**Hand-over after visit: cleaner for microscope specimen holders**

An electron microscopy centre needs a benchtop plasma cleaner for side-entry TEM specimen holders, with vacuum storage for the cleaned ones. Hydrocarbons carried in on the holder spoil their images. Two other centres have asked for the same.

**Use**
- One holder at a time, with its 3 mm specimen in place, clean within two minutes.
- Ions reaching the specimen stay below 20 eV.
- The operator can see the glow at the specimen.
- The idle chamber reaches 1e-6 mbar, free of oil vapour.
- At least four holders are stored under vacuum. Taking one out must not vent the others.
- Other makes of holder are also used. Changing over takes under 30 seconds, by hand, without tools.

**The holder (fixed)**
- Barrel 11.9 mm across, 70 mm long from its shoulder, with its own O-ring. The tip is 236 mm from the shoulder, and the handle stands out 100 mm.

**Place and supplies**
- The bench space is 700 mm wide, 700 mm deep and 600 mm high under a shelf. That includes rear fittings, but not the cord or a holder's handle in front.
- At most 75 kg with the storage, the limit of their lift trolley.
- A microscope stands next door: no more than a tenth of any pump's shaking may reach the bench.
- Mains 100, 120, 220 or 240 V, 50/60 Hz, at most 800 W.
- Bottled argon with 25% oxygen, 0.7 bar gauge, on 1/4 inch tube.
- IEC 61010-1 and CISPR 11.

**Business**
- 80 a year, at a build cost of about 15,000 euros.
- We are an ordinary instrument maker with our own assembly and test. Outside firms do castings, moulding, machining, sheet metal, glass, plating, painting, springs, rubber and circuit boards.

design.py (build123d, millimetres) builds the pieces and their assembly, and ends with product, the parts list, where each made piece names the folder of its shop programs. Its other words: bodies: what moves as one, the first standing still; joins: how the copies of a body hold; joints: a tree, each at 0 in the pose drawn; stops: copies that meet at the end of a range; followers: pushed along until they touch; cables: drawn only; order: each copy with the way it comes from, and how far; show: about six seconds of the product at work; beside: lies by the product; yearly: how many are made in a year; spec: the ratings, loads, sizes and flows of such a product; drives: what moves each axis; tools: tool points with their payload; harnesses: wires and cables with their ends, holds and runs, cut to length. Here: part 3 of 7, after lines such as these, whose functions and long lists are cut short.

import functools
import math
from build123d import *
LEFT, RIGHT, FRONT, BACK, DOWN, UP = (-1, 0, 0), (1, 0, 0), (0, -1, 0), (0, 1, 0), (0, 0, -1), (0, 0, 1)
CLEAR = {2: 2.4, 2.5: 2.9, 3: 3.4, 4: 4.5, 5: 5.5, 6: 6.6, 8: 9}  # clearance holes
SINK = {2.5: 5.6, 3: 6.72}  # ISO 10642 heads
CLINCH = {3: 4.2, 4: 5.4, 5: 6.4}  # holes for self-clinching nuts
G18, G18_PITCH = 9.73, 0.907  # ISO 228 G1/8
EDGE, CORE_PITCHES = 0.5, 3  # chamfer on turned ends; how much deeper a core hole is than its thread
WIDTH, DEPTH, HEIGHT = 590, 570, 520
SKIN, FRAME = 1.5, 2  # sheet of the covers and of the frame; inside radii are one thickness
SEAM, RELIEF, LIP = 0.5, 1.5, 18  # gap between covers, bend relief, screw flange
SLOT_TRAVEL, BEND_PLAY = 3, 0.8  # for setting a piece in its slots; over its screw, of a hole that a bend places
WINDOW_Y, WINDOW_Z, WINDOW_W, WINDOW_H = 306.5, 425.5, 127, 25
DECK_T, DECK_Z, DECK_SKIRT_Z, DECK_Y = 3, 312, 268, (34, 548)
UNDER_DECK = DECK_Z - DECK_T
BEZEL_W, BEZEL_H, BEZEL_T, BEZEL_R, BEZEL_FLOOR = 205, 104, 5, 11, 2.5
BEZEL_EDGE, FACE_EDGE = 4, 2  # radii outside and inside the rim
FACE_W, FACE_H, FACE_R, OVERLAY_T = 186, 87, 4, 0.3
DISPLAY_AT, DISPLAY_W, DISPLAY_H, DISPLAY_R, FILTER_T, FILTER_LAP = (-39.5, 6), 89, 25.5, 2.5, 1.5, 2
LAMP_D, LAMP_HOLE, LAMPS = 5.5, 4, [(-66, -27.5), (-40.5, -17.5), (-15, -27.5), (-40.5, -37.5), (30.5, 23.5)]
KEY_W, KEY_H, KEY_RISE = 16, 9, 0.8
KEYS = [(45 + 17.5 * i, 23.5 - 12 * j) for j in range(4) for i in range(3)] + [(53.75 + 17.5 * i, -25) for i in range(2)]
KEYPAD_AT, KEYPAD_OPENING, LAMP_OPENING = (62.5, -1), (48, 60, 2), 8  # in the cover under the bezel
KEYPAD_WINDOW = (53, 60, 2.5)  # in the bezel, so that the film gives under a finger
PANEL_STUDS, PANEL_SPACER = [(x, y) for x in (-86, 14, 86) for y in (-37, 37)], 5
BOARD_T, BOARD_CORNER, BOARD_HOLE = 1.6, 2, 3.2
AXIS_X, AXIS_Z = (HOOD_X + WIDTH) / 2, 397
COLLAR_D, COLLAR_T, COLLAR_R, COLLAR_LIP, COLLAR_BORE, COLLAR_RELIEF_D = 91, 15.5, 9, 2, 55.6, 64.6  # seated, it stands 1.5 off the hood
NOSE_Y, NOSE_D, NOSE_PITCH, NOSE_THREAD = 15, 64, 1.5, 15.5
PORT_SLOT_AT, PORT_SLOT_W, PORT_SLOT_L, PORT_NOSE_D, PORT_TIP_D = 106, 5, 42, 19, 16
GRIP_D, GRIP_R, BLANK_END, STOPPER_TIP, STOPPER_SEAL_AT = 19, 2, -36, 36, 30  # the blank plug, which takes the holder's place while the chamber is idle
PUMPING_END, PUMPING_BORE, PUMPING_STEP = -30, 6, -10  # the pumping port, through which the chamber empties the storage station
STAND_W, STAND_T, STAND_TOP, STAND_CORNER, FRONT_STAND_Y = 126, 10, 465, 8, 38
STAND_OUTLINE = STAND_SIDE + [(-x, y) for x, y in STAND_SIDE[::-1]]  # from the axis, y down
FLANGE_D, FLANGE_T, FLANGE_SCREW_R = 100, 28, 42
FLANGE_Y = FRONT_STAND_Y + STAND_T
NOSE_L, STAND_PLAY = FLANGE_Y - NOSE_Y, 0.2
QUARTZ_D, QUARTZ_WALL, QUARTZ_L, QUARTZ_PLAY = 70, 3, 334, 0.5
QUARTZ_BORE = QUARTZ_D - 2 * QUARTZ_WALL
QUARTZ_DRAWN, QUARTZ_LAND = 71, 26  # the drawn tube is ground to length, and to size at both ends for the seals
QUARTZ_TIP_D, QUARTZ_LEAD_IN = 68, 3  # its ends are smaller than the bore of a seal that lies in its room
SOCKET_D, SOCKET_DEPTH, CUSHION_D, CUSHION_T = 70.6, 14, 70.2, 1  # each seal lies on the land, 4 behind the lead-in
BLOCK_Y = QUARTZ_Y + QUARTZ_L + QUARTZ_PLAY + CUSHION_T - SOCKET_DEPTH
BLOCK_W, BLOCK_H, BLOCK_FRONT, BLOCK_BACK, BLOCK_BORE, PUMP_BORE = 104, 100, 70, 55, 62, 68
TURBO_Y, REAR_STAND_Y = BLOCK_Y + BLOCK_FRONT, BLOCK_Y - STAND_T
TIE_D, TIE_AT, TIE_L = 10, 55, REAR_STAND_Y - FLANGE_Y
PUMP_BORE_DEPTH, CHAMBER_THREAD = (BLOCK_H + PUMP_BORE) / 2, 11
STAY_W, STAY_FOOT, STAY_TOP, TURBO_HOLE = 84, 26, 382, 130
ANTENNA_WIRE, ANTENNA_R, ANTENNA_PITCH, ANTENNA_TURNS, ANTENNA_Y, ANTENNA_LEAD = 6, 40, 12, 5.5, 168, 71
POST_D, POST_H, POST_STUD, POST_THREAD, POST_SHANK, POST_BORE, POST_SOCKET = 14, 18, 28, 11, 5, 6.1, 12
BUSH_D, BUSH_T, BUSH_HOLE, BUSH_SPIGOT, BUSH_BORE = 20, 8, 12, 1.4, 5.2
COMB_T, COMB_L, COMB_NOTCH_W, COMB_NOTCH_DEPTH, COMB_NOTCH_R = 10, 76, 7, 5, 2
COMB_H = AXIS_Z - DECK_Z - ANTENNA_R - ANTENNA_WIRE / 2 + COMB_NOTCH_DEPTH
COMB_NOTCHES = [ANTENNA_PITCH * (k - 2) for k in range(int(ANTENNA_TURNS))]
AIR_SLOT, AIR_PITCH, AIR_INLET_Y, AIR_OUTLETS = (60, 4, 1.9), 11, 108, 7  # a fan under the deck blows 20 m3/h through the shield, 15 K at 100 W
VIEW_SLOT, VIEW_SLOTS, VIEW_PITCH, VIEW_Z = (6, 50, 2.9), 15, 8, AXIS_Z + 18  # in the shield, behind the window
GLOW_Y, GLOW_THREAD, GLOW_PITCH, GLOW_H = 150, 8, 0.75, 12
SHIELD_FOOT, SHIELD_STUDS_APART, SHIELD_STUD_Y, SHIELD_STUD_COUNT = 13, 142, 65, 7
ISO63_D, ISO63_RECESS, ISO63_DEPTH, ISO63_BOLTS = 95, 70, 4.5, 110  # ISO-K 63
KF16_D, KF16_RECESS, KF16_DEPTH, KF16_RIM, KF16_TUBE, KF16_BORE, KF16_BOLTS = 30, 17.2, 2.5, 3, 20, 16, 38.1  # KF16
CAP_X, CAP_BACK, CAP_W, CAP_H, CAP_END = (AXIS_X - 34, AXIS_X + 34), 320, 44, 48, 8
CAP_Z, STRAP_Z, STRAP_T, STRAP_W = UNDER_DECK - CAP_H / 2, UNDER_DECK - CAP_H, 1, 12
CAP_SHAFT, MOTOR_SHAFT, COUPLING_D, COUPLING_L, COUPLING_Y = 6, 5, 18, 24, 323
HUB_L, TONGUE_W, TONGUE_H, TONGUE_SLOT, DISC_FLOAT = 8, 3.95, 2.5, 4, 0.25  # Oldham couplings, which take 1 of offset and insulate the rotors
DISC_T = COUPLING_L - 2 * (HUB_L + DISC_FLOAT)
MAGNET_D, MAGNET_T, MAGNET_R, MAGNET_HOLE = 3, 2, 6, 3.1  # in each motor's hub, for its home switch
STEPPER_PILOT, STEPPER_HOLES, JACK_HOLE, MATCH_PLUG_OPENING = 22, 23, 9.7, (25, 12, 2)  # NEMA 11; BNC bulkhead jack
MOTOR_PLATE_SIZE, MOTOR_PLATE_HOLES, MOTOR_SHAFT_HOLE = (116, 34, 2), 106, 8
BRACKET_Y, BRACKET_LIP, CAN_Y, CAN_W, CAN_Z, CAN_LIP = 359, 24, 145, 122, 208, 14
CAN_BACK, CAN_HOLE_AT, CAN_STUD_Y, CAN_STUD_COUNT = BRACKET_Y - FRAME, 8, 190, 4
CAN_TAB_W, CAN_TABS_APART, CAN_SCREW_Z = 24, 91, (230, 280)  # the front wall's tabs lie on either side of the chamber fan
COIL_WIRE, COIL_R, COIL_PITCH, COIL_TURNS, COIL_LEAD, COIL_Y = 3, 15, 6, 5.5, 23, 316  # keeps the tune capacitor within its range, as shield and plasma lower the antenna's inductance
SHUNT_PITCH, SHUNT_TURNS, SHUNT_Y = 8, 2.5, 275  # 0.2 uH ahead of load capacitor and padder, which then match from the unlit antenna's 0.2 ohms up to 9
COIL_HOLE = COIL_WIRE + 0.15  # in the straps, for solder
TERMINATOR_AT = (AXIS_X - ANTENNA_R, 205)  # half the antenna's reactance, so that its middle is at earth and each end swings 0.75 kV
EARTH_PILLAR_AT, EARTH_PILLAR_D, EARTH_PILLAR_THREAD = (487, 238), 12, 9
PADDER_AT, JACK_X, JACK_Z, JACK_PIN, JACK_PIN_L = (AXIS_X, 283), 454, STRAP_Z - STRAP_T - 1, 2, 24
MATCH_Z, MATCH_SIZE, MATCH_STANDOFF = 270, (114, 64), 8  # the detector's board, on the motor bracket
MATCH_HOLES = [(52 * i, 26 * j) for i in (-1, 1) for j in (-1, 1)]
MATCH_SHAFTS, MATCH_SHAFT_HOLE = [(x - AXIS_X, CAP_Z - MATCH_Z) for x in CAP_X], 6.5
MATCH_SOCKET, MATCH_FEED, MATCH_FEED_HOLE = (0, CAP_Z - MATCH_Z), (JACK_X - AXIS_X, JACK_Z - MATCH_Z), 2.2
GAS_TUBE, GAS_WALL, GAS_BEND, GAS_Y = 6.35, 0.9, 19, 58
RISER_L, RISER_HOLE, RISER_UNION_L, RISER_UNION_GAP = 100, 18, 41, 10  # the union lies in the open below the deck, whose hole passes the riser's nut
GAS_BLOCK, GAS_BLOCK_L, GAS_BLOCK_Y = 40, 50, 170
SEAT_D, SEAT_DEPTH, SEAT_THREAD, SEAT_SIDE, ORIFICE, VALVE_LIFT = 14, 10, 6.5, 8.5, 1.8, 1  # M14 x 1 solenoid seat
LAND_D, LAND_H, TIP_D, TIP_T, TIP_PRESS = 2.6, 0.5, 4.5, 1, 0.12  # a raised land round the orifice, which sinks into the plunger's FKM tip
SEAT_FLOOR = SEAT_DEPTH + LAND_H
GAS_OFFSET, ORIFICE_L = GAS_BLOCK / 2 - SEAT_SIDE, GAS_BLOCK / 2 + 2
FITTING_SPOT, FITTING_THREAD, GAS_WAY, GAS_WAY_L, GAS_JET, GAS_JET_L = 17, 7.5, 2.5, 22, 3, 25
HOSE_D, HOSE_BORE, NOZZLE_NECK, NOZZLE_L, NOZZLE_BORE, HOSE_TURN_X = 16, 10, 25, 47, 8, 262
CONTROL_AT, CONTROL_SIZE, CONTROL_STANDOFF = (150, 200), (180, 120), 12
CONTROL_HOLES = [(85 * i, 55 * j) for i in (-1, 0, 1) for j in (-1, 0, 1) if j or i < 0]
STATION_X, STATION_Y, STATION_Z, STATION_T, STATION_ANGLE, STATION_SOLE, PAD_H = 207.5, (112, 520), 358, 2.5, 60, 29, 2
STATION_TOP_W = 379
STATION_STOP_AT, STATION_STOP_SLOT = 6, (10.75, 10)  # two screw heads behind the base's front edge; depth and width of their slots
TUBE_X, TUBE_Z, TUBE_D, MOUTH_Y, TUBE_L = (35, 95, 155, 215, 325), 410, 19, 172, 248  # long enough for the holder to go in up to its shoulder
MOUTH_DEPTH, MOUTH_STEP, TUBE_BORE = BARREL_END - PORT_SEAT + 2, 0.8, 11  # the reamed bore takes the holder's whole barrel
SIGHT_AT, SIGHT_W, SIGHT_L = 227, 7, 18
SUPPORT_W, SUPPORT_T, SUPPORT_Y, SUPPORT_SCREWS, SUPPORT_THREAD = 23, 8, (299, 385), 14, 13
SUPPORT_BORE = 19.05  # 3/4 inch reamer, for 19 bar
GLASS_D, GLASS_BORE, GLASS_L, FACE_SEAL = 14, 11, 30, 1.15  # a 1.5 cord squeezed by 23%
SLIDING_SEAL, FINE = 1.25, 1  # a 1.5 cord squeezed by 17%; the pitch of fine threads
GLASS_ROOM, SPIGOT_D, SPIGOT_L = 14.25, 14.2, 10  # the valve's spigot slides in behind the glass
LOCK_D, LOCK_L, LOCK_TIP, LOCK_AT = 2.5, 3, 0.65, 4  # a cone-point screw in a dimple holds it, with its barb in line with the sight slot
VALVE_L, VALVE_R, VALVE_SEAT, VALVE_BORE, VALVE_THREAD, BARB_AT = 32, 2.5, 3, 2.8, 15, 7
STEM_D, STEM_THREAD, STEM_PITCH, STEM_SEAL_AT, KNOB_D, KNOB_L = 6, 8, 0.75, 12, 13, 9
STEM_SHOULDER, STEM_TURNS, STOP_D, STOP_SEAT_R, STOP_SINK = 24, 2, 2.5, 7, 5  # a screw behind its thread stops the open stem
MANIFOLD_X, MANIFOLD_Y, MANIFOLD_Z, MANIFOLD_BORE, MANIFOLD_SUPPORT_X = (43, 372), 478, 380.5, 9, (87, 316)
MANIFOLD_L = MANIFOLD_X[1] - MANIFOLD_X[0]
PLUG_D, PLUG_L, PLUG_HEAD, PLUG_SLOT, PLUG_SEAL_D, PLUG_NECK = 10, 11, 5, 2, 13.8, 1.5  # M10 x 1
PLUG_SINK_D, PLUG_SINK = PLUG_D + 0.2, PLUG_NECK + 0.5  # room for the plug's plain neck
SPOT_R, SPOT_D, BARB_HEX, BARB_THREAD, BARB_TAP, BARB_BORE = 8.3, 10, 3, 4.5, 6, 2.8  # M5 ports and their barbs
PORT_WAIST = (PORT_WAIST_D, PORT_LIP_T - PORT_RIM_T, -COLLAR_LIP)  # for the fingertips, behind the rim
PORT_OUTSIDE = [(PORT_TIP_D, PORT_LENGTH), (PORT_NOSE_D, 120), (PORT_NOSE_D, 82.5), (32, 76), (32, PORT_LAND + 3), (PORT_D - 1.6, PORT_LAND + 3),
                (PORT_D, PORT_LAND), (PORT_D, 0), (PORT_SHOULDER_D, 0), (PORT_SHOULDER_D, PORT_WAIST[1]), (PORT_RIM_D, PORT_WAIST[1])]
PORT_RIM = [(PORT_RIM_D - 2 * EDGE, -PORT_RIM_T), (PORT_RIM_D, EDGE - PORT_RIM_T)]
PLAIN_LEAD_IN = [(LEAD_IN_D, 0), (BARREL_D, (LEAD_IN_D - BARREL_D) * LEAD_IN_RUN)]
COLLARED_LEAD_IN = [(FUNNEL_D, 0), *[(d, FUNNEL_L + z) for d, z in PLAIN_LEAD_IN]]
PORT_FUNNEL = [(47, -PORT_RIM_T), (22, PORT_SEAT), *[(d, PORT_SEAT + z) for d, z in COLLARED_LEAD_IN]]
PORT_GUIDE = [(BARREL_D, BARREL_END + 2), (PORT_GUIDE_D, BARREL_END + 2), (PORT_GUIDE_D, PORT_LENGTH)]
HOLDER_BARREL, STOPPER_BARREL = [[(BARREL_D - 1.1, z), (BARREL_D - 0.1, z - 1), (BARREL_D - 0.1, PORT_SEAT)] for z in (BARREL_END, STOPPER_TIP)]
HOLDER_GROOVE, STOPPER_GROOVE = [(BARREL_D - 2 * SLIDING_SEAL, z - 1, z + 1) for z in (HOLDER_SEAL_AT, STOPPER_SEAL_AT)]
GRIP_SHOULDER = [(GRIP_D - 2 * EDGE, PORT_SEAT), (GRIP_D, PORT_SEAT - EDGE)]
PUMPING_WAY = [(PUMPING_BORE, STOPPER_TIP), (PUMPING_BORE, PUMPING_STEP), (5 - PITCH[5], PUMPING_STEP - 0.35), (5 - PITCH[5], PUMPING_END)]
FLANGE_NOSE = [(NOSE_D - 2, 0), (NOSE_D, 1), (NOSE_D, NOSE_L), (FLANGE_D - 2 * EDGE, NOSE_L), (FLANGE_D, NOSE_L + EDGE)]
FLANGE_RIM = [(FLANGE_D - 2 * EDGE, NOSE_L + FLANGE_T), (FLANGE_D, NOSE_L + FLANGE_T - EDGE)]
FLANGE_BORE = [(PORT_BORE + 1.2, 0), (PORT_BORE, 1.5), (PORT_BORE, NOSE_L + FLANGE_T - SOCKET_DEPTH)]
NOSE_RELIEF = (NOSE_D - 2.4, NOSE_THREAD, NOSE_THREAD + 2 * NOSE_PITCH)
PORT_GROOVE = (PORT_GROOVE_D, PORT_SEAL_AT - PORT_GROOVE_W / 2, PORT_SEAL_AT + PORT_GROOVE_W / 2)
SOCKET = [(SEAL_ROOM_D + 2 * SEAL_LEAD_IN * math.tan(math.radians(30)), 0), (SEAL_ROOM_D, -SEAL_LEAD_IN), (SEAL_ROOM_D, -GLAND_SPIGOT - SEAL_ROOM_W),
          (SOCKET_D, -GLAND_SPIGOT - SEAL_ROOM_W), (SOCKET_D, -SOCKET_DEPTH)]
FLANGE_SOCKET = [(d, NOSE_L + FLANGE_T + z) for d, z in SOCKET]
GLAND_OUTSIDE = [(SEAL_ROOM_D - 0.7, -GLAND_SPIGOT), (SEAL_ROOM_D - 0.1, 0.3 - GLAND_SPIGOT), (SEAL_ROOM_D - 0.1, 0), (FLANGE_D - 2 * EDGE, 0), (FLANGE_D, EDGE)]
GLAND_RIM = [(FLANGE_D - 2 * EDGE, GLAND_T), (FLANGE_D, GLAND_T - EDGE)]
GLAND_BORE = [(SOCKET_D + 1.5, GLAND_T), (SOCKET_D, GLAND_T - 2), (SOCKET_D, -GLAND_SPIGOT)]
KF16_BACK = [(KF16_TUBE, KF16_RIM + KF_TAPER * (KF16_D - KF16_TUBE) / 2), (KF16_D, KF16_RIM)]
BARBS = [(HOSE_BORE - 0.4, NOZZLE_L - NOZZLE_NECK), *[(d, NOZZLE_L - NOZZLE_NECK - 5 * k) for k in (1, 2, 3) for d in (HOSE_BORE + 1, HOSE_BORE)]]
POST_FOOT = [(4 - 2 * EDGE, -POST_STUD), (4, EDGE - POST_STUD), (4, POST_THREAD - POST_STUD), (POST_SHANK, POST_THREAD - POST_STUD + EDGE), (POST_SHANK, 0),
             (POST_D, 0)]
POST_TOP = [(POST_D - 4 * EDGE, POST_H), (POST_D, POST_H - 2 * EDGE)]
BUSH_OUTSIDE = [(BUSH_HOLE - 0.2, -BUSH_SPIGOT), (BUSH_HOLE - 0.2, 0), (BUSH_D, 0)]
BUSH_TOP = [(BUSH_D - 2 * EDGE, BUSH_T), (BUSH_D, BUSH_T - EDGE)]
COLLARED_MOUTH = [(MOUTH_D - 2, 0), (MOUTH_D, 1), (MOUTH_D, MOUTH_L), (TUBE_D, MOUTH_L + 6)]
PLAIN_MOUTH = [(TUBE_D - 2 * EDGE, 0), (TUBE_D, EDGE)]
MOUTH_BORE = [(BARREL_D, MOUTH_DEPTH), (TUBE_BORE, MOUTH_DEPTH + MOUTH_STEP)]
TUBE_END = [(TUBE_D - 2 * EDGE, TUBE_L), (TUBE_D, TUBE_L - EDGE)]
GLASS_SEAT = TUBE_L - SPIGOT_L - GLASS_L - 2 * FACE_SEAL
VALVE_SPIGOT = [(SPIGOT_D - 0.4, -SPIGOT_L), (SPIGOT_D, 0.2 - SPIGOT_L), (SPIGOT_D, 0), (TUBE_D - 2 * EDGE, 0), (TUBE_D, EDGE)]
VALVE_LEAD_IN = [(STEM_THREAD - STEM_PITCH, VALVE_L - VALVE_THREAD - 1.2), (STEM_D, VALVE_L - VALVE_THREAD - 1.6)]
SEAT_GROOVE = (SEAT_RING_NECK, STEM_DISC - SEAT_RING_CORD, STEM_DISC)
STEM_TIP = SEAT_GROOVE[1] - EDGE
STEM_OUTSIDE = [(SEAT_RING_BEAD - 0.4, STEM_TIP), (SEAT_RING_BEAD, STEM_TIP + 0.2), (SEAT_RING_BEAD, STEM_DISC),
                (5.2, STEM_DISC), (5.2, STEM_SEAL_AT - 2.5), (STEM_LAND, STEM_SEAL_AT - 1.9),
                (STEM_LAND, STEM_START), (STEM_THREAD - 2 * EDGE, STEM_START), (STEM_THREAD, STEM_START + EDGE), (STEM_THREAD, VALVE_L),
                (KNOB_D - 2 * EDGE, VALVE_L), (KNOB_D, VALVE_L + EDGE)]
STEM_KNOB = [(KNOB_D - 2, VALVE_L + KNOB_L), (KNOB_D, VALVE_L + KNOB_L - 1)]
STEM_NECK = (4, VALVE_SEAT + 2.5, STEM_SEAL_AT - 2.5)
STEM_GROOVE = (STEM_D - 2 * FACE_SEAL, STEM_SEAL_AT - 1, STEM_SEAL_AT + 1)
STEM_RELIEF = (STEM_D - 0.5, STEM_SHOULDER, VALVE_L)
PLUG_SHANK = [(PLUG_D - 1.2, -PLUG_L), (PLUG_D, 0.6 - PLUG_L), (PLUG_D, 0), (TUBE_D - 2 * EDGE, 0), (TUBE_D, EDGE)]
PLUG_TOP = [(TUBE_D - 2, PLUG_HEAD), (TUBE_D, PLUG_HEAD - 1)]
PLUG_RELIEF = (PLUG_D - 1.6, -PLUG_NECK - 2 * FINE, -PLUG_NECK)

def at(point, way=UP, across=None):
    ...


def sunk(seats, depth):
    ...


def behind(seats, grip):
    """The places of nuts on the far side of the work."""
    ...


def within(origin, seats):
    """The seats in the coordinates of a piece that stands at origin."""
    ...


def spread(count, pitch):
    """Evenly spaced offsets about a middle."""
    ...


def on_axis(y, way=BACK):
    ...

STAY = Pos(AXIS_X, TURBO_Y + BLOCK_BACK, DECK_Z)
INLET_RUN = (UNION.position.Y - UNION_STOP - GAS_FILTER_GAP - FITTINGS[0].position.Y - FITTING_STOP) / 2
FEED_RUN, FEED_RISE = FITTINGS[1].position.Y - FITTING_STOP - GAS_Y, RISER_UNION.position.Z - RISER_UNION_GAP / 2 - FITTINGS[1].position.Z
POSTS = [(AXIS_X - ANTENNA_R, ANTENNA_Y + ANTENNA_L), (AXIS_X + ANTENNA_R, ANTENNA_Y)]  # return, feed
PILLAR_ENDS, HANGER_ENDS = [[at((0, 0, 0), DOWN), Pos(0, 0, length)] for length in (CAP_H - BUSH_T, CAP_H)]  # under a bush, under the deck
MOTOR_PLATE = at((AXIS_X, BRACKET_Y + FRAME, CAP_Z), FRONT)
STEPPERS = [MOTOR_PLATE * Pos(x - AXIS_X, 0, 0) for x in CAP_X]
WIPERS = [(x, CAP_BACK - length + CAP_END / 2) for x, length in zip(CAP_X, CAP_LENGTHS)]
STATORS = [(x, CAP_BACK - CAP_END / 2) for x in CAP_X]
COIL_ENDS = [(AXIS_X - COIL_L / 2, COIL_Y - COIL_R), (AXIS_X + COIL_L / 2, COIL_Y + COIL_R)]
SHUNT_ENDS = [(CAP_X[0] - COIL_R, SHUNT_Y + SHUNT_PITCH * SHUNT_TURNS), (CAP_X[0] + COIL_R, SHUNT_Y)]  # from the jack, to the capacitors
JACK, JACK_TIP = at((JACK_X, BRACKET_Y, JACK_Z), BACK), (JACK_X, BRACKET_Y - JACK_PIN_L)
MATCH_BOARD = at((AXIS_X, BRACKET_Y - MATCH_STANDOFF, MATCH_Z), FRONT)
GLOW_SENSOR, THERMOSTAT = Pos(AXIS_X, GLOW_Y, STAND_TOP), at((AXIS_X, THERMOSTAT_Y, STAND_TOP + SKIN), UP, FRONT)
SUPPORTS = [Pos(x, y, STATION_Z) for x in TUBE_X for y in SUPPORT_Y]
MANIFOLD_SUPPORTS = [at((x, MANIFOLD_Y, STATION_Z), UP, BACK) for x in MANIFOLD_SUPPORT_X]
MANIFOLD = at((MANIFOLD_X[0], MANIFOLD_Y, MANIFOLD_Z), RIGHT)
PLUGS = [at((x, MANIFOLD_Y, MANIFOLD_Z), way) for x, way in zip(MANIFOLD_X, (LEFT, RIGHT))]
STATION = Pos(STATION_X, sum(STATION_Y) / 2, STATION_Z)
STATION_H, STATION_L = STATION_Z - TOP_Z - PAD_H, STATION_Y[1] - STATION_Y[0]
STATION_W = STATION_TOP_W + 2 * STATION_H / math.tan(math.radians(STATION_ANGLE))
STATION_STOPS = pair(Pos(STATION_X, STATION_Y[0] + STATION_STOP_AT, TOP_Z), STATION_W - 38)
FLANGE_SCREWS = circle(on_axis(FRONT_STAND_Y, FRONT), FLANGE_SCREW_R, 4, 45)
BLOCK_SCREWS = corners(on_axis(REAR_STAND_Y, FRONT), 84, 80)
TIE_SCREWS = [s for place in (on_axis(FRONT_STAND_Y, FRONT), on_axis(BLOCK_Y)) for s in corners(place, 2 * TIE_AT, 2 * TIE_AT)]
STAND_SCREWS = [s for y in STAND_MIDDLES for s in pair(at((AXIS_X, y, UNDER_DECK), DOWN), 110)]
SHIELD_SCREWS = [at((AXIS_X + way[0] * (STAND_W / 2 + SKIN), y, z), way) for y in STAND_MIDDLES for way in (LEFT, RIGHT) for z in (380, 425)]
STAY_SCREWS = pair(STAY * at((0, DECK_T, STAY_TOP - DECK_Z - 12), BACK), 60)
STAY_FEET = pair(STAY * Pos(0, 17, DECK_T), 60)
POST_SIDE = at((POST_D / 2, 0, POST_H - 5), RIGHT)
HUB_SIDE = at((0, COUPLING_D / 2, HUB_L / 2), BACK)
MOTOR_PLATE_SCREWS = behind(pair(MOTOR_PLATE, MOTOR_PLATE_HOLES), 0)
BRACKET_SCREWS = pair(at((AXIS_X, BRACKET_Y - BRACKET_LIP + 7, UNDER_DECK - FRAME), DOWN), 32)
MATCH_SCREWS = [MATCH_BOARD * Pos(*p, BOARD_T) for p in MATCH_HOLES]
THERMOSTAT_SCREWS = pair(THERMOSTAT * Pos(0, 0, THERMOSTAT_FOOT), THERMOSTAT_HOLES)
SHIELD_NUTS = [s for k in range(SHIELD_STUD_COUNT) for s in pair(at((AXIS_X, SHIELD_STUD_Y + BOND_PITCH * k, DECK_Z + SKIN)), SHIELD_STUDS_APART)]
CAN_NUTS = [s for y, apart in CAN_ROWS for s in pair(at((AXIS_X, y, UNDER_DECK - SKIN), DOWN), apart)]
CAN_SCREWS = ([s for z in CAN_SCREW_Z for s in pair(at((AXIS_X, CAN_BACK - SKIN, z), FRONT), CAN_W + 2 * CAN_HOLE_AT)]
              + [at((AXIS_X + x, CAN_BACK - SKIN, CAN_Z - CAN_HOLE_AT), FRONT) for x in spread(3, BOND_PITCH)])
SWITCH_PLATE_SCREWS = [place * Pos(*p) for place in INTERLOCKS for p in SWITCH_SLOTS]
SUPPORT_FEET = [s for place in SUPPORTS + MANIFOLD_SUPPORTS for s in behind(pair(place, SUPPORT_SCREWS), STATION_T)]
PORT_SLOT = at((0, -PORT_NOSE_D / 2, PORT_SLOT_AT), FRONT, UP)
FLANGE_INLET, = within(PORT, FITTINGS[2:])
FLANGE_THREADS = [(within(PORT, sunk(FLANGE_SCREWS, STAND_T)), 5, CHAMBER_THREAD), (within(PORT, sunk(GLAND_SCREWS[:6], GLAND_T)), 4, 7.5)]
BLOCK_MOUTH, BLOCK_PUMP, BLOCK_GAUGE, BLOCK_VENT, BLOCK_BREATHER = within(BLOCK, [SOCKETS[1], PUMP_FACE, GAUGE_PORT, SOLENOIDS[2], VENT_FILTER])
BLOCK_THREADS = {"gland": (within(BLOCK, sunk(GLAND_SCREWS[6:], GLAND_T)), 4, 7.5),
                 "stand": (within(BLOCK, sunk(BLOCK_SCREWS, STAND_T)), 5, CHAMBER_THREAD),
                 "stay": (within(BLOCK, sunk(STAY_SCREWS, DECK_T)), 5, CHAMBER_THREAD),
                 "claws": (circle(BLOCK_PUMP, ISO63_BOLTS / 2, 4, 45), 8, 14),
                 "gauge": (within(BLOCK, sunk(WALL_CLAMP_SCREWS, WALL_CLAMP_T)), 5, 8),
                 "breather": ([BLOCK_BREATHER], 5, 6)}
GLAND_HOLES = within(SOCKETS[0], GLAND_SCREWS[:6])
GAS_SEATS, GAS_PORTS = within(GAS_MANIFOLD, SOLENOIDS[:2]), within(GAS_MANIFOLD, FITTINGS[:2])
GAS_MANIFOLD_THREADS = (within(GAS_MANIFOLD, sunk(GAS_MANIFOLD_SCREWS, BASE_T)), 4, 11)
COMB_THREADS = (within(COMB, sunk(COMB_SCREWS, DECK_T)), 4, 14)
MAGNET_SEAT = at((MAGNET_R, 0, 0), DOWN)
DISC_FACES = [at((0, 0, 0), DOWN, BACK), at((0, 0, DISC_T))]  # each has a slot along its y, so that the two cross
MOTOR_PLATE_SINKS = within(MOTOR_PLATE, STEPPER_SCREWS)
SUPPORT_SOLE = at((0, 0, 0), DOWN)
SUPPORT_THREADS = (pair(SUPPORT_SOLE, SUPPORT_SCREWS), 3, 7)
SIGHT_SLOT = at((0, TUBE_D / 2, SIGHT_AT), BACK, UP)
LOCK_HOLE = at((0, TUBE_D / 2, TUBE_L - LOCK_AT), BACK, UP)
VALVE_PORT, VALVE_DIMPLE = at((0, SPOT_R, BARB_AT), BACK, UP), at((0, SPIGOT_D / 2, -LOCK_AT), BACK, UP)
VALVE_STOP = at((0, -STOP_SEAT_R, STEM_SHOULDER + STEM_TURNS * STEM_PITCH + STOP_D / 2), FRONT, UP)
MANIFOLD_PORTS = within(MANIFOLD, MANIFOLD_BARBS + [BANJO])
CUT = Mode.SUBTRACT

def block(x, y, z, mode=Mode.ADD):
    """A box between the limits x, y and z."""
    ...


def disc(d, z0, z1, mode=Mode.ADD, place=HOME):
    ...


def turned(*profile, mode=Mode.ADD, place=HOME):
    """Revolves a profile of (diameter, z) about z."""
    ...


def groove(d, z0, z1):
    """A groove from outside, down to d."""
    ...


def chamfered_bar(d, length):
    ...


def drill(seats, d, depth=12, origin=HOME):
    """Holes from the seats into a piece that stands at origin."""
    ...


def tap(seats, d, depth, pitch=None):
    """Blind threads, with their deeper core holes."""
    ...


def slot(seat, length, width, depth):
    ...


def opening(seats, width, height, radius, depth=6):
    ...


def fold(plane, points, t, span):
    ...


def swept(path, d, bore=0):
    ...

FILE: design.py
# ======== Control panel

def make_bezel():
    with BuildPart() as bezel:
        with BuildSketch():
            RectangleRounded(BEZEL_W, BEZEL_H, BEZEL_R)
        extrude(amount=BEZEL_T)
        fillet(bezel.edges().group_by(Axis.Z)[-1], BEZEL_EDGE)
        opening([Pos(0, 0, BEZEL_T)], FACE_W, FACE_H, FACE_R, BEZEL_T - BEZEL_FLOOR)
        fillet(bezel.faces().sort_by(Axis.Z)[-1].inner_wires()[0].edges(), FACE_EDGE)
        display = [Pos(*DISPLAY_AT, BEZEL_FLOOR)]
        opening(display, DISPLAY_W + 2 * FILTER_LAP, DISPLAY_H + 2 * FILTER_LAP, DISPLAY_R, FILTER_T)
        opening(display, DISPLAY_W, DISPLAY_H, DISPLAY_R)
        opening([Pos(*KEYPAD_AT, BEZEL_FLOOR)], *KEYPAD_WINDOW)
        drill([Pos(*p, BEZEL_FLOOR) for p in LAMPS], LAMP_HOLE)
        with Locations(*[(*p, BEZEL_FLOOR) for p in PANEL_STUDS]):
            CounterSinkHole(CLEAR[3] / 2, SINK[3] / 2, counter_sink_angle=90)
    return bezel.part


def key_pillow():
    with BuildPart() as key:
        for z, less in ((0, 0), (KEY_RISE, 1.6)):
            with BuildSketch(Plane.XY.offset(z)):
                Ellipse(KEY_W / 2 - less, KEY_H / 2 - less)
        loft()
    return key.part


def overlay_outline():
    with BuildSketch() as outline:
        RectangleRounded(FACE_W - SEAM, FACE_H - SEAM, FACE_R)
        with Locations(DISPLAY_AT):
            RectangleRounded(DISPLAY_W, DISPLAY_H, DISPLAY_R, mode=CUT)
        with Locations(*LAMPS):
            Circle((LAMP_D + SEAM) / 2, mode=CUT)
    return outline.sketch


def make_overlay():
    """Polyester face with fourteen embossed keys, each over a switch of the display board."""
    key = key_pillow()
    with BuildPart() as overlay:
        extrude(overlay_outline(), OVERLAY_T)
        with Locations(*[(*p, OVERLAY_T) for p in KEYS]):
            add(key)
        with Locations(*KEYS):
            add(key, mode=CUT)
    return overlay.part


def make_display_filter():
    with BuildPart() as pane:
        with BuildSketch():
            RectangleRounded(DISPLAY_W + 2 * FILTER_LAP - 0.4, DISPLAY_H + 2 * FILTER_LAP - 0.4, DISPLAY_R)
        extrude(amount=FILTER_T)
    return pane.part


# ======== Circuit boards

def bare_board(size, holes):
    with BuildPart() as board:
        with BuildSketch():
            RectangleRounded(*size, BOARD_CORNER)
            with Locations(*holes):
                Circle(BOARD_HOLE / 2, mode=CUT)
        extrude(amount=BOARD_T)
    return board.part


def make_display_board():
    return bare_board((FACE_W, FACE_H), PANEL_STUDS)


def make_control_board():
    return bare_board(CONTROL_SIZE, CONTROL_HOLES)


def make_match_board():
    """The jack's pin and both motors' shafts pass through it."""
    with BuildPart() as board:
        add(bare_board(MATCH_SIZE, MATCH_HOLES))
        drill([Pos(*p, BOARD_T) for p in MATCH_SHAFTS], MATCH_SHAFT_HOLE)
        drill([Pos(*MATCH_FEED, BOARD_T)], MATCH_FEED_HOLE)
    return board.part


# ======== Chamber and what goes into its port

def make_collar():
    """Screws on the front flange's nose until its lip seats, and draws the port out of its seal when it is unscrewed; z = 0 is the nose's face."""
    back = COLLAR_T - COLLAR_LIP
    with BuildPart() as collar:
        disc(COLLAR_D, -COLLAR_LIP, back)
        fillet(collar.edges().group_by(Axis.Z)[0], COLLAR_R)
        chamfer(collar.edges().group_by(Axis.Z)[-1], EDGE)
        disc(COLLAR_BORE, -COLLAR_LIP, back, CUT)
        disc(NOSE_D, 0, back, CUT)  # M64 x 1.5
        disc(COLLAR_RELIEF_D, 0, 2 * NOSE_PITCH, CUT)
    return collar.part


def make_port():
    """Takes the holder and is changed by hand; z = 0 is its shoulder."""
    with BuildPart() as port:
        turned(*PORT_OUTSIDE, *PORT_RIM[::-1], *PORT_FUNNEL, *PORT_GUIDE)
        groove(*PORT_WAIST)
        slot(PORT_SLOT, PORT_SLOT_L, PORT_SLOT_W, PORT_NOSE_D / 2)  # lets the air out from round the holder's rod
    return port.part


def stopper(end):
    """Seals in the port as the holder does, and has its coordinates; its grip reaches out to end."""
    with BuildPart() as plug:
        turned((0, STOPPER_TIP), *STOPPER_BARREL, *GRIP_SHOULDER, (GRIP_D, end), (0, end))
        fillet(plug.edges().group_by(Axis.Z)[0], GRIP_R)
        groove(*STOPPER_GROOVE)
    return plug.part


def make_blank_plug():
    return stopper(BLANK_END)


def make_pumping_port():
    with BuildPart() as port:
        add(stopper(PUMPING_END))
        turned((0, STOPPER_TIP), *PUMPING_WAY, (0, PUMPING_END), mode=CUT)
        tap([at((0, 0, PUMPING_END), DOWN)], 5, BARB_TAP)
    return port.part


def gas_port(seat, d, depth):
    tap([seat], G18, FITTING_THREAD, G18_PITCH)
    drill([seat], d, depth)


def solenoid_seat(seat, depth):
    drill([seat], SEAT_D, SEAT_THREAD)
    drill([seat], SEAT_D - FINE, SEAT_FLOOR)
    disc(LAND_D, -SEAT_FLOOR, -SEAT_DEPTH, place=seat)
    drill([seat], ORIFICE, depth)


def make_front_flange():
    with BuildPart() as flange:
        turned(*FLANGE_NOSE, *FLANGE_RIM[::-1], *FLANGE_SOCKET, *FLANGE_BORE[::-1])
        groove(*NOSE_RELIEF)
        disc(*PORT_GROOVE, CUT)
        for holes in FLANGE_THREADS:
            tap(*holes)
        disc(FITTING_SPOT, 0, 5, CUT, FLANGE_INLET)
        gas_port(FLANGE_INLET, GAS_JET, GAS_JET_L)
    return flange.part


def make_pumping_block():
    """Rear end of the chamber; its origin is where the tube's axis meets the pump's."""
    with BuildPart() as body:
        block((-BLOCK_W / 2, BLOCK_W / 2), (-BLOCK_FRONT, BLOCK_BACK), (-BLOCK_H / 2, BLOCK_H / 2))
        drill([BLOCK_MOUTH], BLOCK_BORE, BLOCK_FRONT)
        turned((0, 0), *SOCKET, (0, -SOCKET_DEPTH), mode=CUT, place=BLOCK_MOUTH)
        drill([BLOCK_PUMP], PUMP_BORE, PUMP_BORE_DEPTH)
        drill([BLOCK_PUMP], ISO63_RECESS, ISO63_DEPTH)  # ISO-K 63 wall port
        drill([BLOCK_GAUGE], KF16_BORE, BLOCK_H / 2)
        drill([BLOCK_GAUGE], KF16_RECESS, KF16_DEPTH)  # KF16 wall port
        solenoid_seat(BLOCK_VENT, BLOCK_H / 2)
        drill([BLOCK_BREATHER], GAS_WAY, GAS_WAY_L)
        for holes in BLOCK_THREADS.values():
            tap(*holes)
    return body.part


def make_gland_ring():
    with BuildPart() as gland:
        turned(*GLAND_OUTSIDE, *GLAND_RIM[::-1], *GLAND_BORE)
        drill(GLAND_HOLES, CLEAR[4])
    return gland.part


def ring(outside, bore, length):
    with BuildPart() as part:
        disc(outside, 0, length)
        disc(bore, 0, length, CUT)
    return part.part

def make_quartz_tube():
    with BuildPart() as tube:
        turned((0, 0), (QUARTZ_TIP_D, 0), (QUARTZ_D, QUARTZ_LEAD_IN), (QUARTZ_D, QUARTZ_L - QUARTZ_LEAD_IN), (QUARTZ_TIP_D, QUARTZ_L), (0, QUARTZ_L))
        disc(QUARTZ_DRAWN, QUARTZ_LAND, QUARTZ_L - QUARTZ_LAND)
        disc(QUARTZ_BORE, 0, QUARTZ_L, CUT)
    return tube.part


def make_cushion_ring():
    return ring(CUSHION_D, QUARTZ_BORE, CUSHION_T)


def stand_holes(y):
    """The seats of the plain holes of the stand at y, and the threads in its edges."""
    near = lambda seats: within(on_axis(y), [s for s in seats if y - 1 <= s.position.Y <= y + STAND_T + 1])
    edges = [(near(sunk(STAND_SCREWS, DECK_T)), 5, 10), (near(sunk(SHIELD_SCREWS, SKIN)), 4, 8)]
    return near(FLANGE_SCREWS + BLOCK_SCREWS + TIE_SCREWS), edges


def stand(y, bore):
    """An end wall of the RF shield that holds one end of the chamber; its origin is on the axis, in its front face."""
    plain, edges = stand_holes(y)
    with BuildPart() as plate:
        with BuildSketch():
            Polygon(*STAND_OUTLINE, align=None)
            Circle((bore + STAND_PLAY) / 2, mode=CUT)
        extrude(amount=STAND_T, dir=UP)
        drill(plain, CLEAR[5])
        for holes in edges:
            tap(*holes)
    return plate.part


def make_front_stand():
    return stand(FRONT_STAND_Y, NOSE_D)


def make_rear_stand():
    return stand(REAR_STAND_Y, FLANGE_D)


def make_tie_rod():
    with BuildPart() as rod:
        chamfered_bar(TIE_D, TIE_L)
        tap([at((0, 0, 0), DOWN), Pos(0, 0, TIE_L)], 5, CHAMBER_THREAD)
    return rod.part


def make_block_stay():
    with BuildPart() as stay:
        fold(Plane.YZ, [(0, STAY_TOP - DECK_Z), (0, 0), (STAY_FOOT, 0)], DECK_T, (-STAY_W / 2, STAY_W / 2))
        drill(STAY_SCREWS + STAY_FEET, 5 + BEND_PLAY, origin=STAY)
    return stay.part


def kf16_flange(length, bore=KF16_BORE):
    """A KF16 flange with its face on z = 0 and its tube up to length."""
    with BuildPart() as flange:
        turned((bore, length), (KF16_TUBE, length), *KF16_BACK, (KF16_D, 0), (KF16_RECESS, 0), (KF16_RECESS, KF16_DEPTH), (bore, KF16_DEPTH))
    return flange.part


def hose_tail():
    """Three barbs for the backing hose, whose end lies on z = 0."""
    with BuildPart() as tail:
        turned((NOZZLE_BORE, NOZZLE_L - NOZZLE_NECK), *BARBS, (HOSE_BORE, 0), (NOZZLE_BORE, 0))
    return tail.part


def make_backing_nozzle():
    with BuildPart() as nozzle:
        add(kf16_flange(NOZZLE_NECK, NOZZLE_BORE))
        with Locations((0, 0, NOZZLE_NECK)):
            add(hose_tail())
    return nozzle.part


# ======== Antenna, shield and matching network

def coil(wire, radius, pitch, turns, lead):
    """A right-handed coil along z whose two leads point to -y."""
    with BuildPart() as winding:
        with BuildLine():
            Helix(pitch, pitch * turns, radius)
        with BuildSketch(Plane.XZ):
            with Locations((radius, 0)):
                Circle(wire / 2)
        sweep(is_frenet=True)
        extrude(winding.faces().filter_by(GeomType.PLANE), lead, FRONT)
    return winding.part


def make_antenna():
    """Left-handed, so that it is fed at the end that is further from the specimen."""
    with BuildPart() as antenna:
        add(coil(ANTENNA_WIRE, ANTENNA_R, ANTENNA_PITCH, ANTENNA_TURNS, ANTENNA_LEAD))
        mirror(about=Plane.YZ, mode=Mode.REPLACE)
    return antenna.part


def make_match_coil():
    return coil(COIL_WIRE, COIL_R, COIL_PITCH, COIL_TURNS, COIL_LEAD)


def make_shunt_coil():
    return coil(COIL_WIRE, COIL_R, SHUNT_PITCH, SHUNT_TURNS, COIL_LEAD)


def make_antenna_comb():
    with BuildPart() as comb:
        with BuildSketch(Plane.YZ):
            Rectangle(COMB_L, COMB_H, align=(Align.CENTER, Align.MIN))
            with Locations(*[(y, COMB_H) for y in COMB_NOTCHES]):
                RectangleRounded(COMB_NOTCH_W, 2 * COMB_NOTCH_DEPTH, COMB_NOTCH_R, mode=CUT)
        extrude(amount=COMB_T / 2, both=True)
        tap(*COMB_THREADS)
    return comb.part


def make_antenna_post():
    """Grips a lead of the antenna; its M4 stud passes through the deck."""
    with BuildPart() as post:
        turned((0, -POST_STUD), *POST_FOOT, *POST_TOP[::-1], (0, POST_H))
        drill([Pos(0, 0, POST_H)], POST_BORE, POST_SOCKET)
        drill([POST_SIDE], 4, POST_D / 2)  # tapped
    return post.part


def make_live_bush():
    with BuildPart() as bush:
        turned((BUSH_BORE, -BUSH_SPIGOT), *BUSH_OUTSIDE, *BUSH_TOP[::-1], (BUSH_BORE, BUSH_T))
    return bush.part


def make_earth_pillar():
    """Earths the load capacitor's rotor to the deck."""
    with BuildPart() as pillar:
        chamfered_bar(EARTH_PILLAR_D, CAP_H)
        tap(HANGER_ENDS, 4, EARTH_PILLAR_THREAD)
    return pillar.part


def strap(nodes, holes):
    """A flat conductor through the nodes, from the first; holes gives each node's diameter, or 0."""
    points = [Vector(p) - Vector(nodes[0]) for p in nodes]
    with BuildPart() as part:
        with BuildSketch():
            for a, b in zip(points, points[1:]):
                SlotCenterPoint((a + b) / 2, b, STRAP_W)
        extrude(amount=STRAP_T)
        for point, d in zip(points, holes):
            if d:
                drill([Pos(point.X, point.Y, STRAP_T)], d)
    return part.part


def make_earth_strap():
    return strap([EARTH_PILLAR_AT, WIPERS[0]], [CLEAR[4], CLEAR[4]])


def make_return_strap():
    return strap([POSTS[0], TERMINATOR_AT], [CLEAR[4], CLEAR[4]])


def make_live_strap():
    return strap([POSTS[1], WIPERS[1]], [CLEAR[4], CLEAR[4]])


def make_feed_strap():
    return strap([SHUNT_ENDS[0], JACK_TIP, (COIL_ENDS[0][0], JACK_TIP[1]), COIL_ENDS[0]], [COIL_HOLE, 0, 0, COIL_HOLE])


def make_load_strap():
    return strap([PADDER_AT, SHUNT_ENDS[1], (CAP_X[0], PADDER_AT[1]), STATORS[0]], [CLEAR[4], COIL_HOLE, 0, CLEAR[4]])


def make_coil_strap():
    return strap([STATORS[1], COIL_ENDS[1]], [CLEAR[4], COIL_HOLE])


def coupling_hub(shaft):
    """Its tongue lies along x and drives the disc."""
    with BuildPart() as hub:
        disc(COUPLING_D, 0, HUB_L + TONGUE_H)
        chamfer(hub.edges().group_by(Axis.Z)[0], EDGE)
        for y in ((-COUPLING_D, -TONGUE_W / 2), (TONGUE_W / 2, COUPLING_D)):
            block((-COUPLING_D, COUPLING_D), y, (HUB_L, HUB_L + TONGUE_H), CUT)
        disc(shaft, 0, HUB_L + TONGUE_H, CUT)
        drill([HUB_SIDE], 3, COUPLING_D / 2)  # tapped
    return hub.part


def make_rotor_hub():
    return coupling_hub(CAP_SHAFT)


def make_motor_hub():
    with BuildPart() as hub:
        add(coupling_hub(MOTOR_SHAFT))
        drill([MAGNET_SEAT], MAGNET_HOLE, MAGNET_T)
    return hub.part


def make_coupling_disc():
    with BuildPart() as slider:
        disc(COUPLING_D, 0, DISC_T)
        for face in DISC_FACES:
            slot(face * Rot(0, 0, 90), 2 * COUPLING_D, TONGUE_SLOT, TONGUE_H)
    return slider.part


def make_motor_plate():
    """Carries both motors, and comes off the back of the bracket with them."""
    with BuildPart() as plate:
        with BuildSketch():
            RectangleRounded(*MOTOR_PLATE_SIZE)
            RectangleRounded(*MATCH_PLUG_OPENING, mode=CUT)
        extrude(amount=FRAME)
        drill(behind(STEPPERS, 0), STEPPER_PILOT + 0.3, origin=MOTOR_PLATE)
        drill(MOTOR_PLATE_SCREWS, CLEAR[3], origin=MOTOR_PLATE)
        with Locations(*MOTOR_PLATE_SINKS):
            CounterSinkHole(CLEAR[2.5] / 2, SINK[2.5] / 2, counter_sink_angle=90)
    return plate.part


def make_motor_bracket():
    half, wing = CAN_W / 2 - SKIN - SEAM, CAN_W / 2 + CAN_LIP
    with BuildPart() as bracket:
        fold(Plane.YZ, [(BRACKET_Y, CAN_Z + 2 * SKIN), (BRACKET_Y, UNDER_DECK), (BRACKET_Y - BRACKET_LIP, UNDER_DECK)], FRAME, (AXIS_X - half, AXIS_X + half))
        block((AXIS_X - wing, AXIS_X + wing), (CAN_BACK, BRACKET_Y), (CAN_Z - CAN_LIP, UNDER_DECK - 3 * FRAME))  # takes the can's flanges
        drill(behind(STEPPERS, 0), MOTOR_SHAFT_HOLE)
        drill([JACK], JACK_HOLE)
        drill(MATCH_SCREWS + MOTOR_PLATE_SCREWS + CAN_SCREWS, CLINCH[3])
        opening([MATCH_BOARD * Pos(*MATCH_SOCKET)], *MATCH_PLUG_OPENING, MATCH_STANDOFF + 2 * FRAME)
        drill(BRACKET_SCREWS, CLEAR[4])
    return bracket.part


def make_match_can():
    """Its bare flanges are drawn on to the deck and the motor bracket."""
    left, right, top, corner = AXIS_X - CAN_W / 2, AXIS_X + CAN_W / 2, UNDER_DECK - SKIN, 2 * SKIN + SEAM
    wall, gap = (CAN_Z + corner, UNDER_DECK - corner), (left + corner + CAN_TAB_W, right - corner - CAN_TAB_W)
    with BuildPart() as can:
        fold(Plane.XZ, [(left - CAN_LIP, top), (left, top), (left, CAN_Z), (right, CAN_Z), (right, top), (right + CAN_LIP, top)], SKIN,
             (CAN_Y + corner, CAN_BACK - corner))
        fold(Plane.YZ, [(CAN_Y - CAN_LIP, top), (CAN_Y, top), (CAN_Y, CAN_Z), (CAN_BACK - SKIN, CAN_Z), (CAN_BACK - SKIN, CAN_Z - CAN_LIP)], SKIN,
             (left + corner, right - corner))
        block(gap, (0, CAN_BACK), (wall[1], UNDER_DECK), CUT)  # between the front wall's tabs
        fold(Plane.XY, [(left - CAN_LIP, CAN_BACK - SKIN), (left, CAN_BACK - SKIN), (left, CAN_Y)], SKIN, wall)
        fold(Plane.XY, [(right, CAN_Y), (right, CAN_BACK - SKIN), (right + CAN_LIP, CAN_BACK - SKIN)], SKIN, wall)
        block((left + SKIN + SEAM, right - SKIN - SEAM), (CAN_Y, CAN_Y + SKIN), wall)  # closes the front corners
        drill(CAN_NUTS + CAN_SCREWS, 3 + BEND_PLAY)
    return can.part


def make_shield():
    left = AXIS_X - STAND_W / 2
    side = [(left - SHIELD_FOOT, DECK_Z), (left, DECK_Z), (left, STAND_TOP - STAND_CORNER), (left + STAND_CORNER, STAND_TOP)]
    with BuildPart() as shield:
        fold(Plane.XZ, side + [(2 * AXIS_X - x, z) for x, z in side[::-1]], SKIN, (FRONT_STAND_Y, BLOCK_Y))
        block((0, WIDTH), (0, FLANGE_Y), (0, DECK_Z + 2.5 * SKIN), CUT)  # clears the deck's front screws
        opening([at((left - SKIN, WINDOW_Y + y, VIEW_Z), LEFT) for y in spread(VIEW_SLOTS, VIEW_PITCH)], *VIEW_SLOT)
        opening([Pos(AXIS_X, ANTENNA_Y + AIR_PITCH * i, STAND_TOP + SKIN) for i in range(AIR_OUTLETS)], *AIR_SLOT)
        drill(sunk([GLOW_SENSOR], -SKIN), GLOW_THREAD + 0.2)
        drill(THERMOSTAT_SCREWS, CLINCH[3])
        drill(SHIELD_SCREWS, 4 + BEND_PLAY)
        drill(SHIELD_NUTS, 3 + BEND_PLAY)
        drill(SWITCH_PLATE_SCREWS[2:], CLINCH[4])
    return shield.part


# ======== Gas line

def make_gas_manifold():
    """The two valves' orifices meet in its middle, which puts them in series."""
    with BuildPart() as body:
        Box(GAS_BLOCK, GAS_BLOCK_L, GAS_BLOCK)
        for valve, fitting in zip(GAS_SEATS, GAS_PORTS):
            solenoid_seat(valve, ORIFICE_L)
            gas_port(fitting, GAS_WAY, GAS_WAY_L)
        tap(*GAS_MANIFOLD_THREADS)
    return body.part


def make_gas_inlet_tube():
    return ring(GAS_TUBE, GAS_TUBE - 2 * GAS_WALL, INLET_RUN)


def make_gas_riser():
    """Swaged into the front flange's fitting on the bench, before stand and shield close round it."""
    return ring(GAS_TUBE, GAS_TUBE - 2 * GAS_WALL, RISER_L)


def make_gas_feed_tube():
    """From the manifold forward, then up to the riser's union; its origin is the corner."""
    with BuildPart() as tube:
        with BuildLine() as path:
            FilletPolyline((0, FEED_RUN, 0), (0, 0, 0), (0, 0, FEED_RISE), radius=GAS_BEND)
        swept(path.wire(), GAS_TUBE, GAS_TUBE - 2 * GAS_WALL)
    return tube.part


# ======== Storage station

def make_station_base():
    top, foot = STATION_TOP_W / 2, STATION_W / 2
    with BuildPart() as base:
        fold(Plane.XZ, [(foot - STATION_SOLE, -STATION_H), (foot, -STATION_H), (top, 0), (-top, 0), (-foot, -STATION_H),
                        (STATION_SOLE - foot, -STATION_H)], STATION_T, (-STATION_L / 2, STATION_L / 2))
        drill(SUPPORT_FEET, CLEAR[3], origin=STATION)
        drill(SUPPORTS + MANIFOLD_SUPPORTS, CLEAR[4], origin=STATION)  # for the set screws
        for seat in within(STATION, STATION_STOPS):  # open to the front, so that the station is stopped only when it is pulled
            slot(seat * at((0, -STATION_STOP_AT, 6), UP, BACK), 2 * STATION_STOP_SLOT[0], STATION_STOP_SLOT[1], 6)
    return base.part


def support(height):
    with BuildPart() as post:
        with BuildSketch(Plane.XZ):
            Rectangle(SUPPORT_W, height, align=(Align.CENTER, Align.MIN))
            with Locations((0, height)):
                Circle(SUPPORT_W / 2)
                Circle(SUPPORT_BORE / 2, mode=CUT)
        extrude(amount=SUPPORT_T / 2, both=True)
        drill([SUPPORT_SOLE], 4, height)  # set screw from below
        if (plain := height - TUBE_D / 2 - SUPPORT_THREAD) > 0:
            drill([SUPPORT_SOLE], CLEAR[4], plain)
        tap(*SUPPORT_THREADS)
    return post.part


def make_container_post():
    return support(TUBE_Z - STATION_Z)


def make_manifold_post():
    return support(MANIFOLD_Z - STATION_Z)


def container(mouth, lead_in):
    """Housing for one holder, whose shoulder seats on the mouth; mouth and lead_in are the outer and the inner profile there."""
    with BuildPart() as housing:
        turned(*mouth, *TUBE_END[::-1], (TUBE_BORE, TUBE_L), *MOUTH_BORE[::-1], *lead_in[::-1])
        turned((0, GLASS_SEAT), (GLASS_ROOM, GLASS_SEAT), (GLASS_ROOM, TUBE_L - EDGE / 2), (GLASS_ROOM + EDGE, TUBE_L), (0, TUBE_L), mode=CUT)
        drill([LOCK_HOLE], LOCK_D, TUBE_D / 2)  # tapped
        slot(SIGHT_SLOT, SIGHT_L, SIGHT_W, TUBE_D / 2)  # over the specimen
    return housing.part


def make_collared_container():
    return container(COLLARED_MOUTH, COLLARED_LEAD_IN)


def make_plain_container():
    return container(PLAIN_MOUTH, PLAIN_LEAD_IN)


def make_sight_glass():
    return ring(GLASS_D, GLASS_BORE, GLASS_L)


def barb_port(seat):
    disc(SPOT_D, 0, 3, CUT, seat)
    drill([seat], 5, SPOT_R)  # tapped M5


def make_valve_body():
    """Its spigot squeezes the sight glass's seals; z = 0 is the shoulder that meets the housing."""
    with BuildPart() as body:
        turned((0, -SPIGOT_L), *VALVE_SPIGOT, (TUBE_D, VALVE_L), (0, VALVE_L))
        fillet(body.edges().group_by(Axis.Z)[-1], VALVE_R)
        turned((0, 0), (LOCK_D, 0), (0, -LOCK_D / 2), mode=CUT, place=VALVE_DIMPLE)
        disc(VALVE_BORE, -SPIGOT_L, VALVE_SEAT, CUT)
        turned((0, VALVE_L), (STEM_THREAD - STEM_PITCH, VALVE_L), *VALVE_LEAD_IN, (STEM_D, VALVE_SEAT), (0, VALVE_SEAT), mode=CUT)
        drill([Pos(0, 0, VALVE_L)], STEM_THREAD, VALVE_THREAD)  # M8 x 0.75
        barb_port(VALVE_PORT)
        disc(STOP_SINK, 0, TUBE_D / 2, CUT, VALVE_STOP)
        drill([VALVE_STOP], STOP_D, STOP_SEAT_R)  # tapped
    return body.part


def make_valve_stem():
    """Drawn shut, in the body's coordinates: the knurled knob meets the body when the seat ring is squeezed by 23%."""
    with BuildPart() as stem:
        turned((0, STEM_TIP), *STEM_OUTSIDE, *STEM_KNOB[::-1], (0, VALVE_L + KNOB_L))
        for recess in (SEAT_GROOVE, STEM_NECK, STEM_GROOVE, STEM_RELIEF):
            groove(*recess)
    return stem.part


def make_station_manifold():
    with BuildPart() as tube:
        chamfered_bar(TUBE_D, MANIFOLD_L)
        disc(MANIFOLD_BORE, 0, MANIFOLD_L, CUT)
        drill(PLUGS, PLUG_D, PLUG_L + FINE, MANIFOLD)  # M10 x 1
        drill(PLUGS, PLUG_SINK_D, PLUG_SINK, MANIFOLD)
        drill(PLUGS, PLUG_SEAL_D, FACE_SEAL, MANIFOLD)
        for seat in MANIFOLD_PORTS:
            barb_port(seat)
    return tube.part


def make_manifold_plug():
    with BuildPart() as plug:
        turned((0, -PLUG_L), *PLUG_SHANK, *PLUG_TOP[::-1], (0, PLUG_HEAD))
        groove(*PLUG_RELIEF)
        slot(Pos(0, 0, PLUG_HEAD), 2 * TUBE_D, PLUG_SLOT, PLUG_SLOT)
    return plug.part


# ======== Bought units

HEADS = {"ISO4762": {2: (3.8, 2), 2.5: (4.5, 2.5), 3: (5.5, 3), 4: (7, 4), 5: (8.5, 5)},
         "ISO7380": {3: (5.7, 1.65), 4: (7.6, 2.2), 5: (9.5, 2.75), 6: (10.5, 3.3), 8: (14, 4.4)},
         "ISO7045": {3: (5.6, 2.4), 4: (8, 3.1)}, "ISO10642": {d: (head, (head - d) / 2) for d, head in SINK.items()}, "ISO4017": {4: (7, 2.8), 5: (8, 3.5)},
         "ISO4032": {3: (5.5, 2.4), 4: (7, 3.2)}, "ISO10511": {3: (5.5, 2.4), 4: (7, 3.2)}, "ISO7040": {8: (13, 6.8)}, "ISO7089": {8: (16, 1.6)},
         "CLINCH": {3: (6.3, 1.5), 4: (7.9, 2), 5: (8.7, 2)}}
NYLON_CROWNS = {3: (5.2, 4.4, 4), 4: (6.6, 5.6, 5), 8: (12.2, 10.4, 9.2)}  # of the lock nuts: diameters at foot and top, overall height
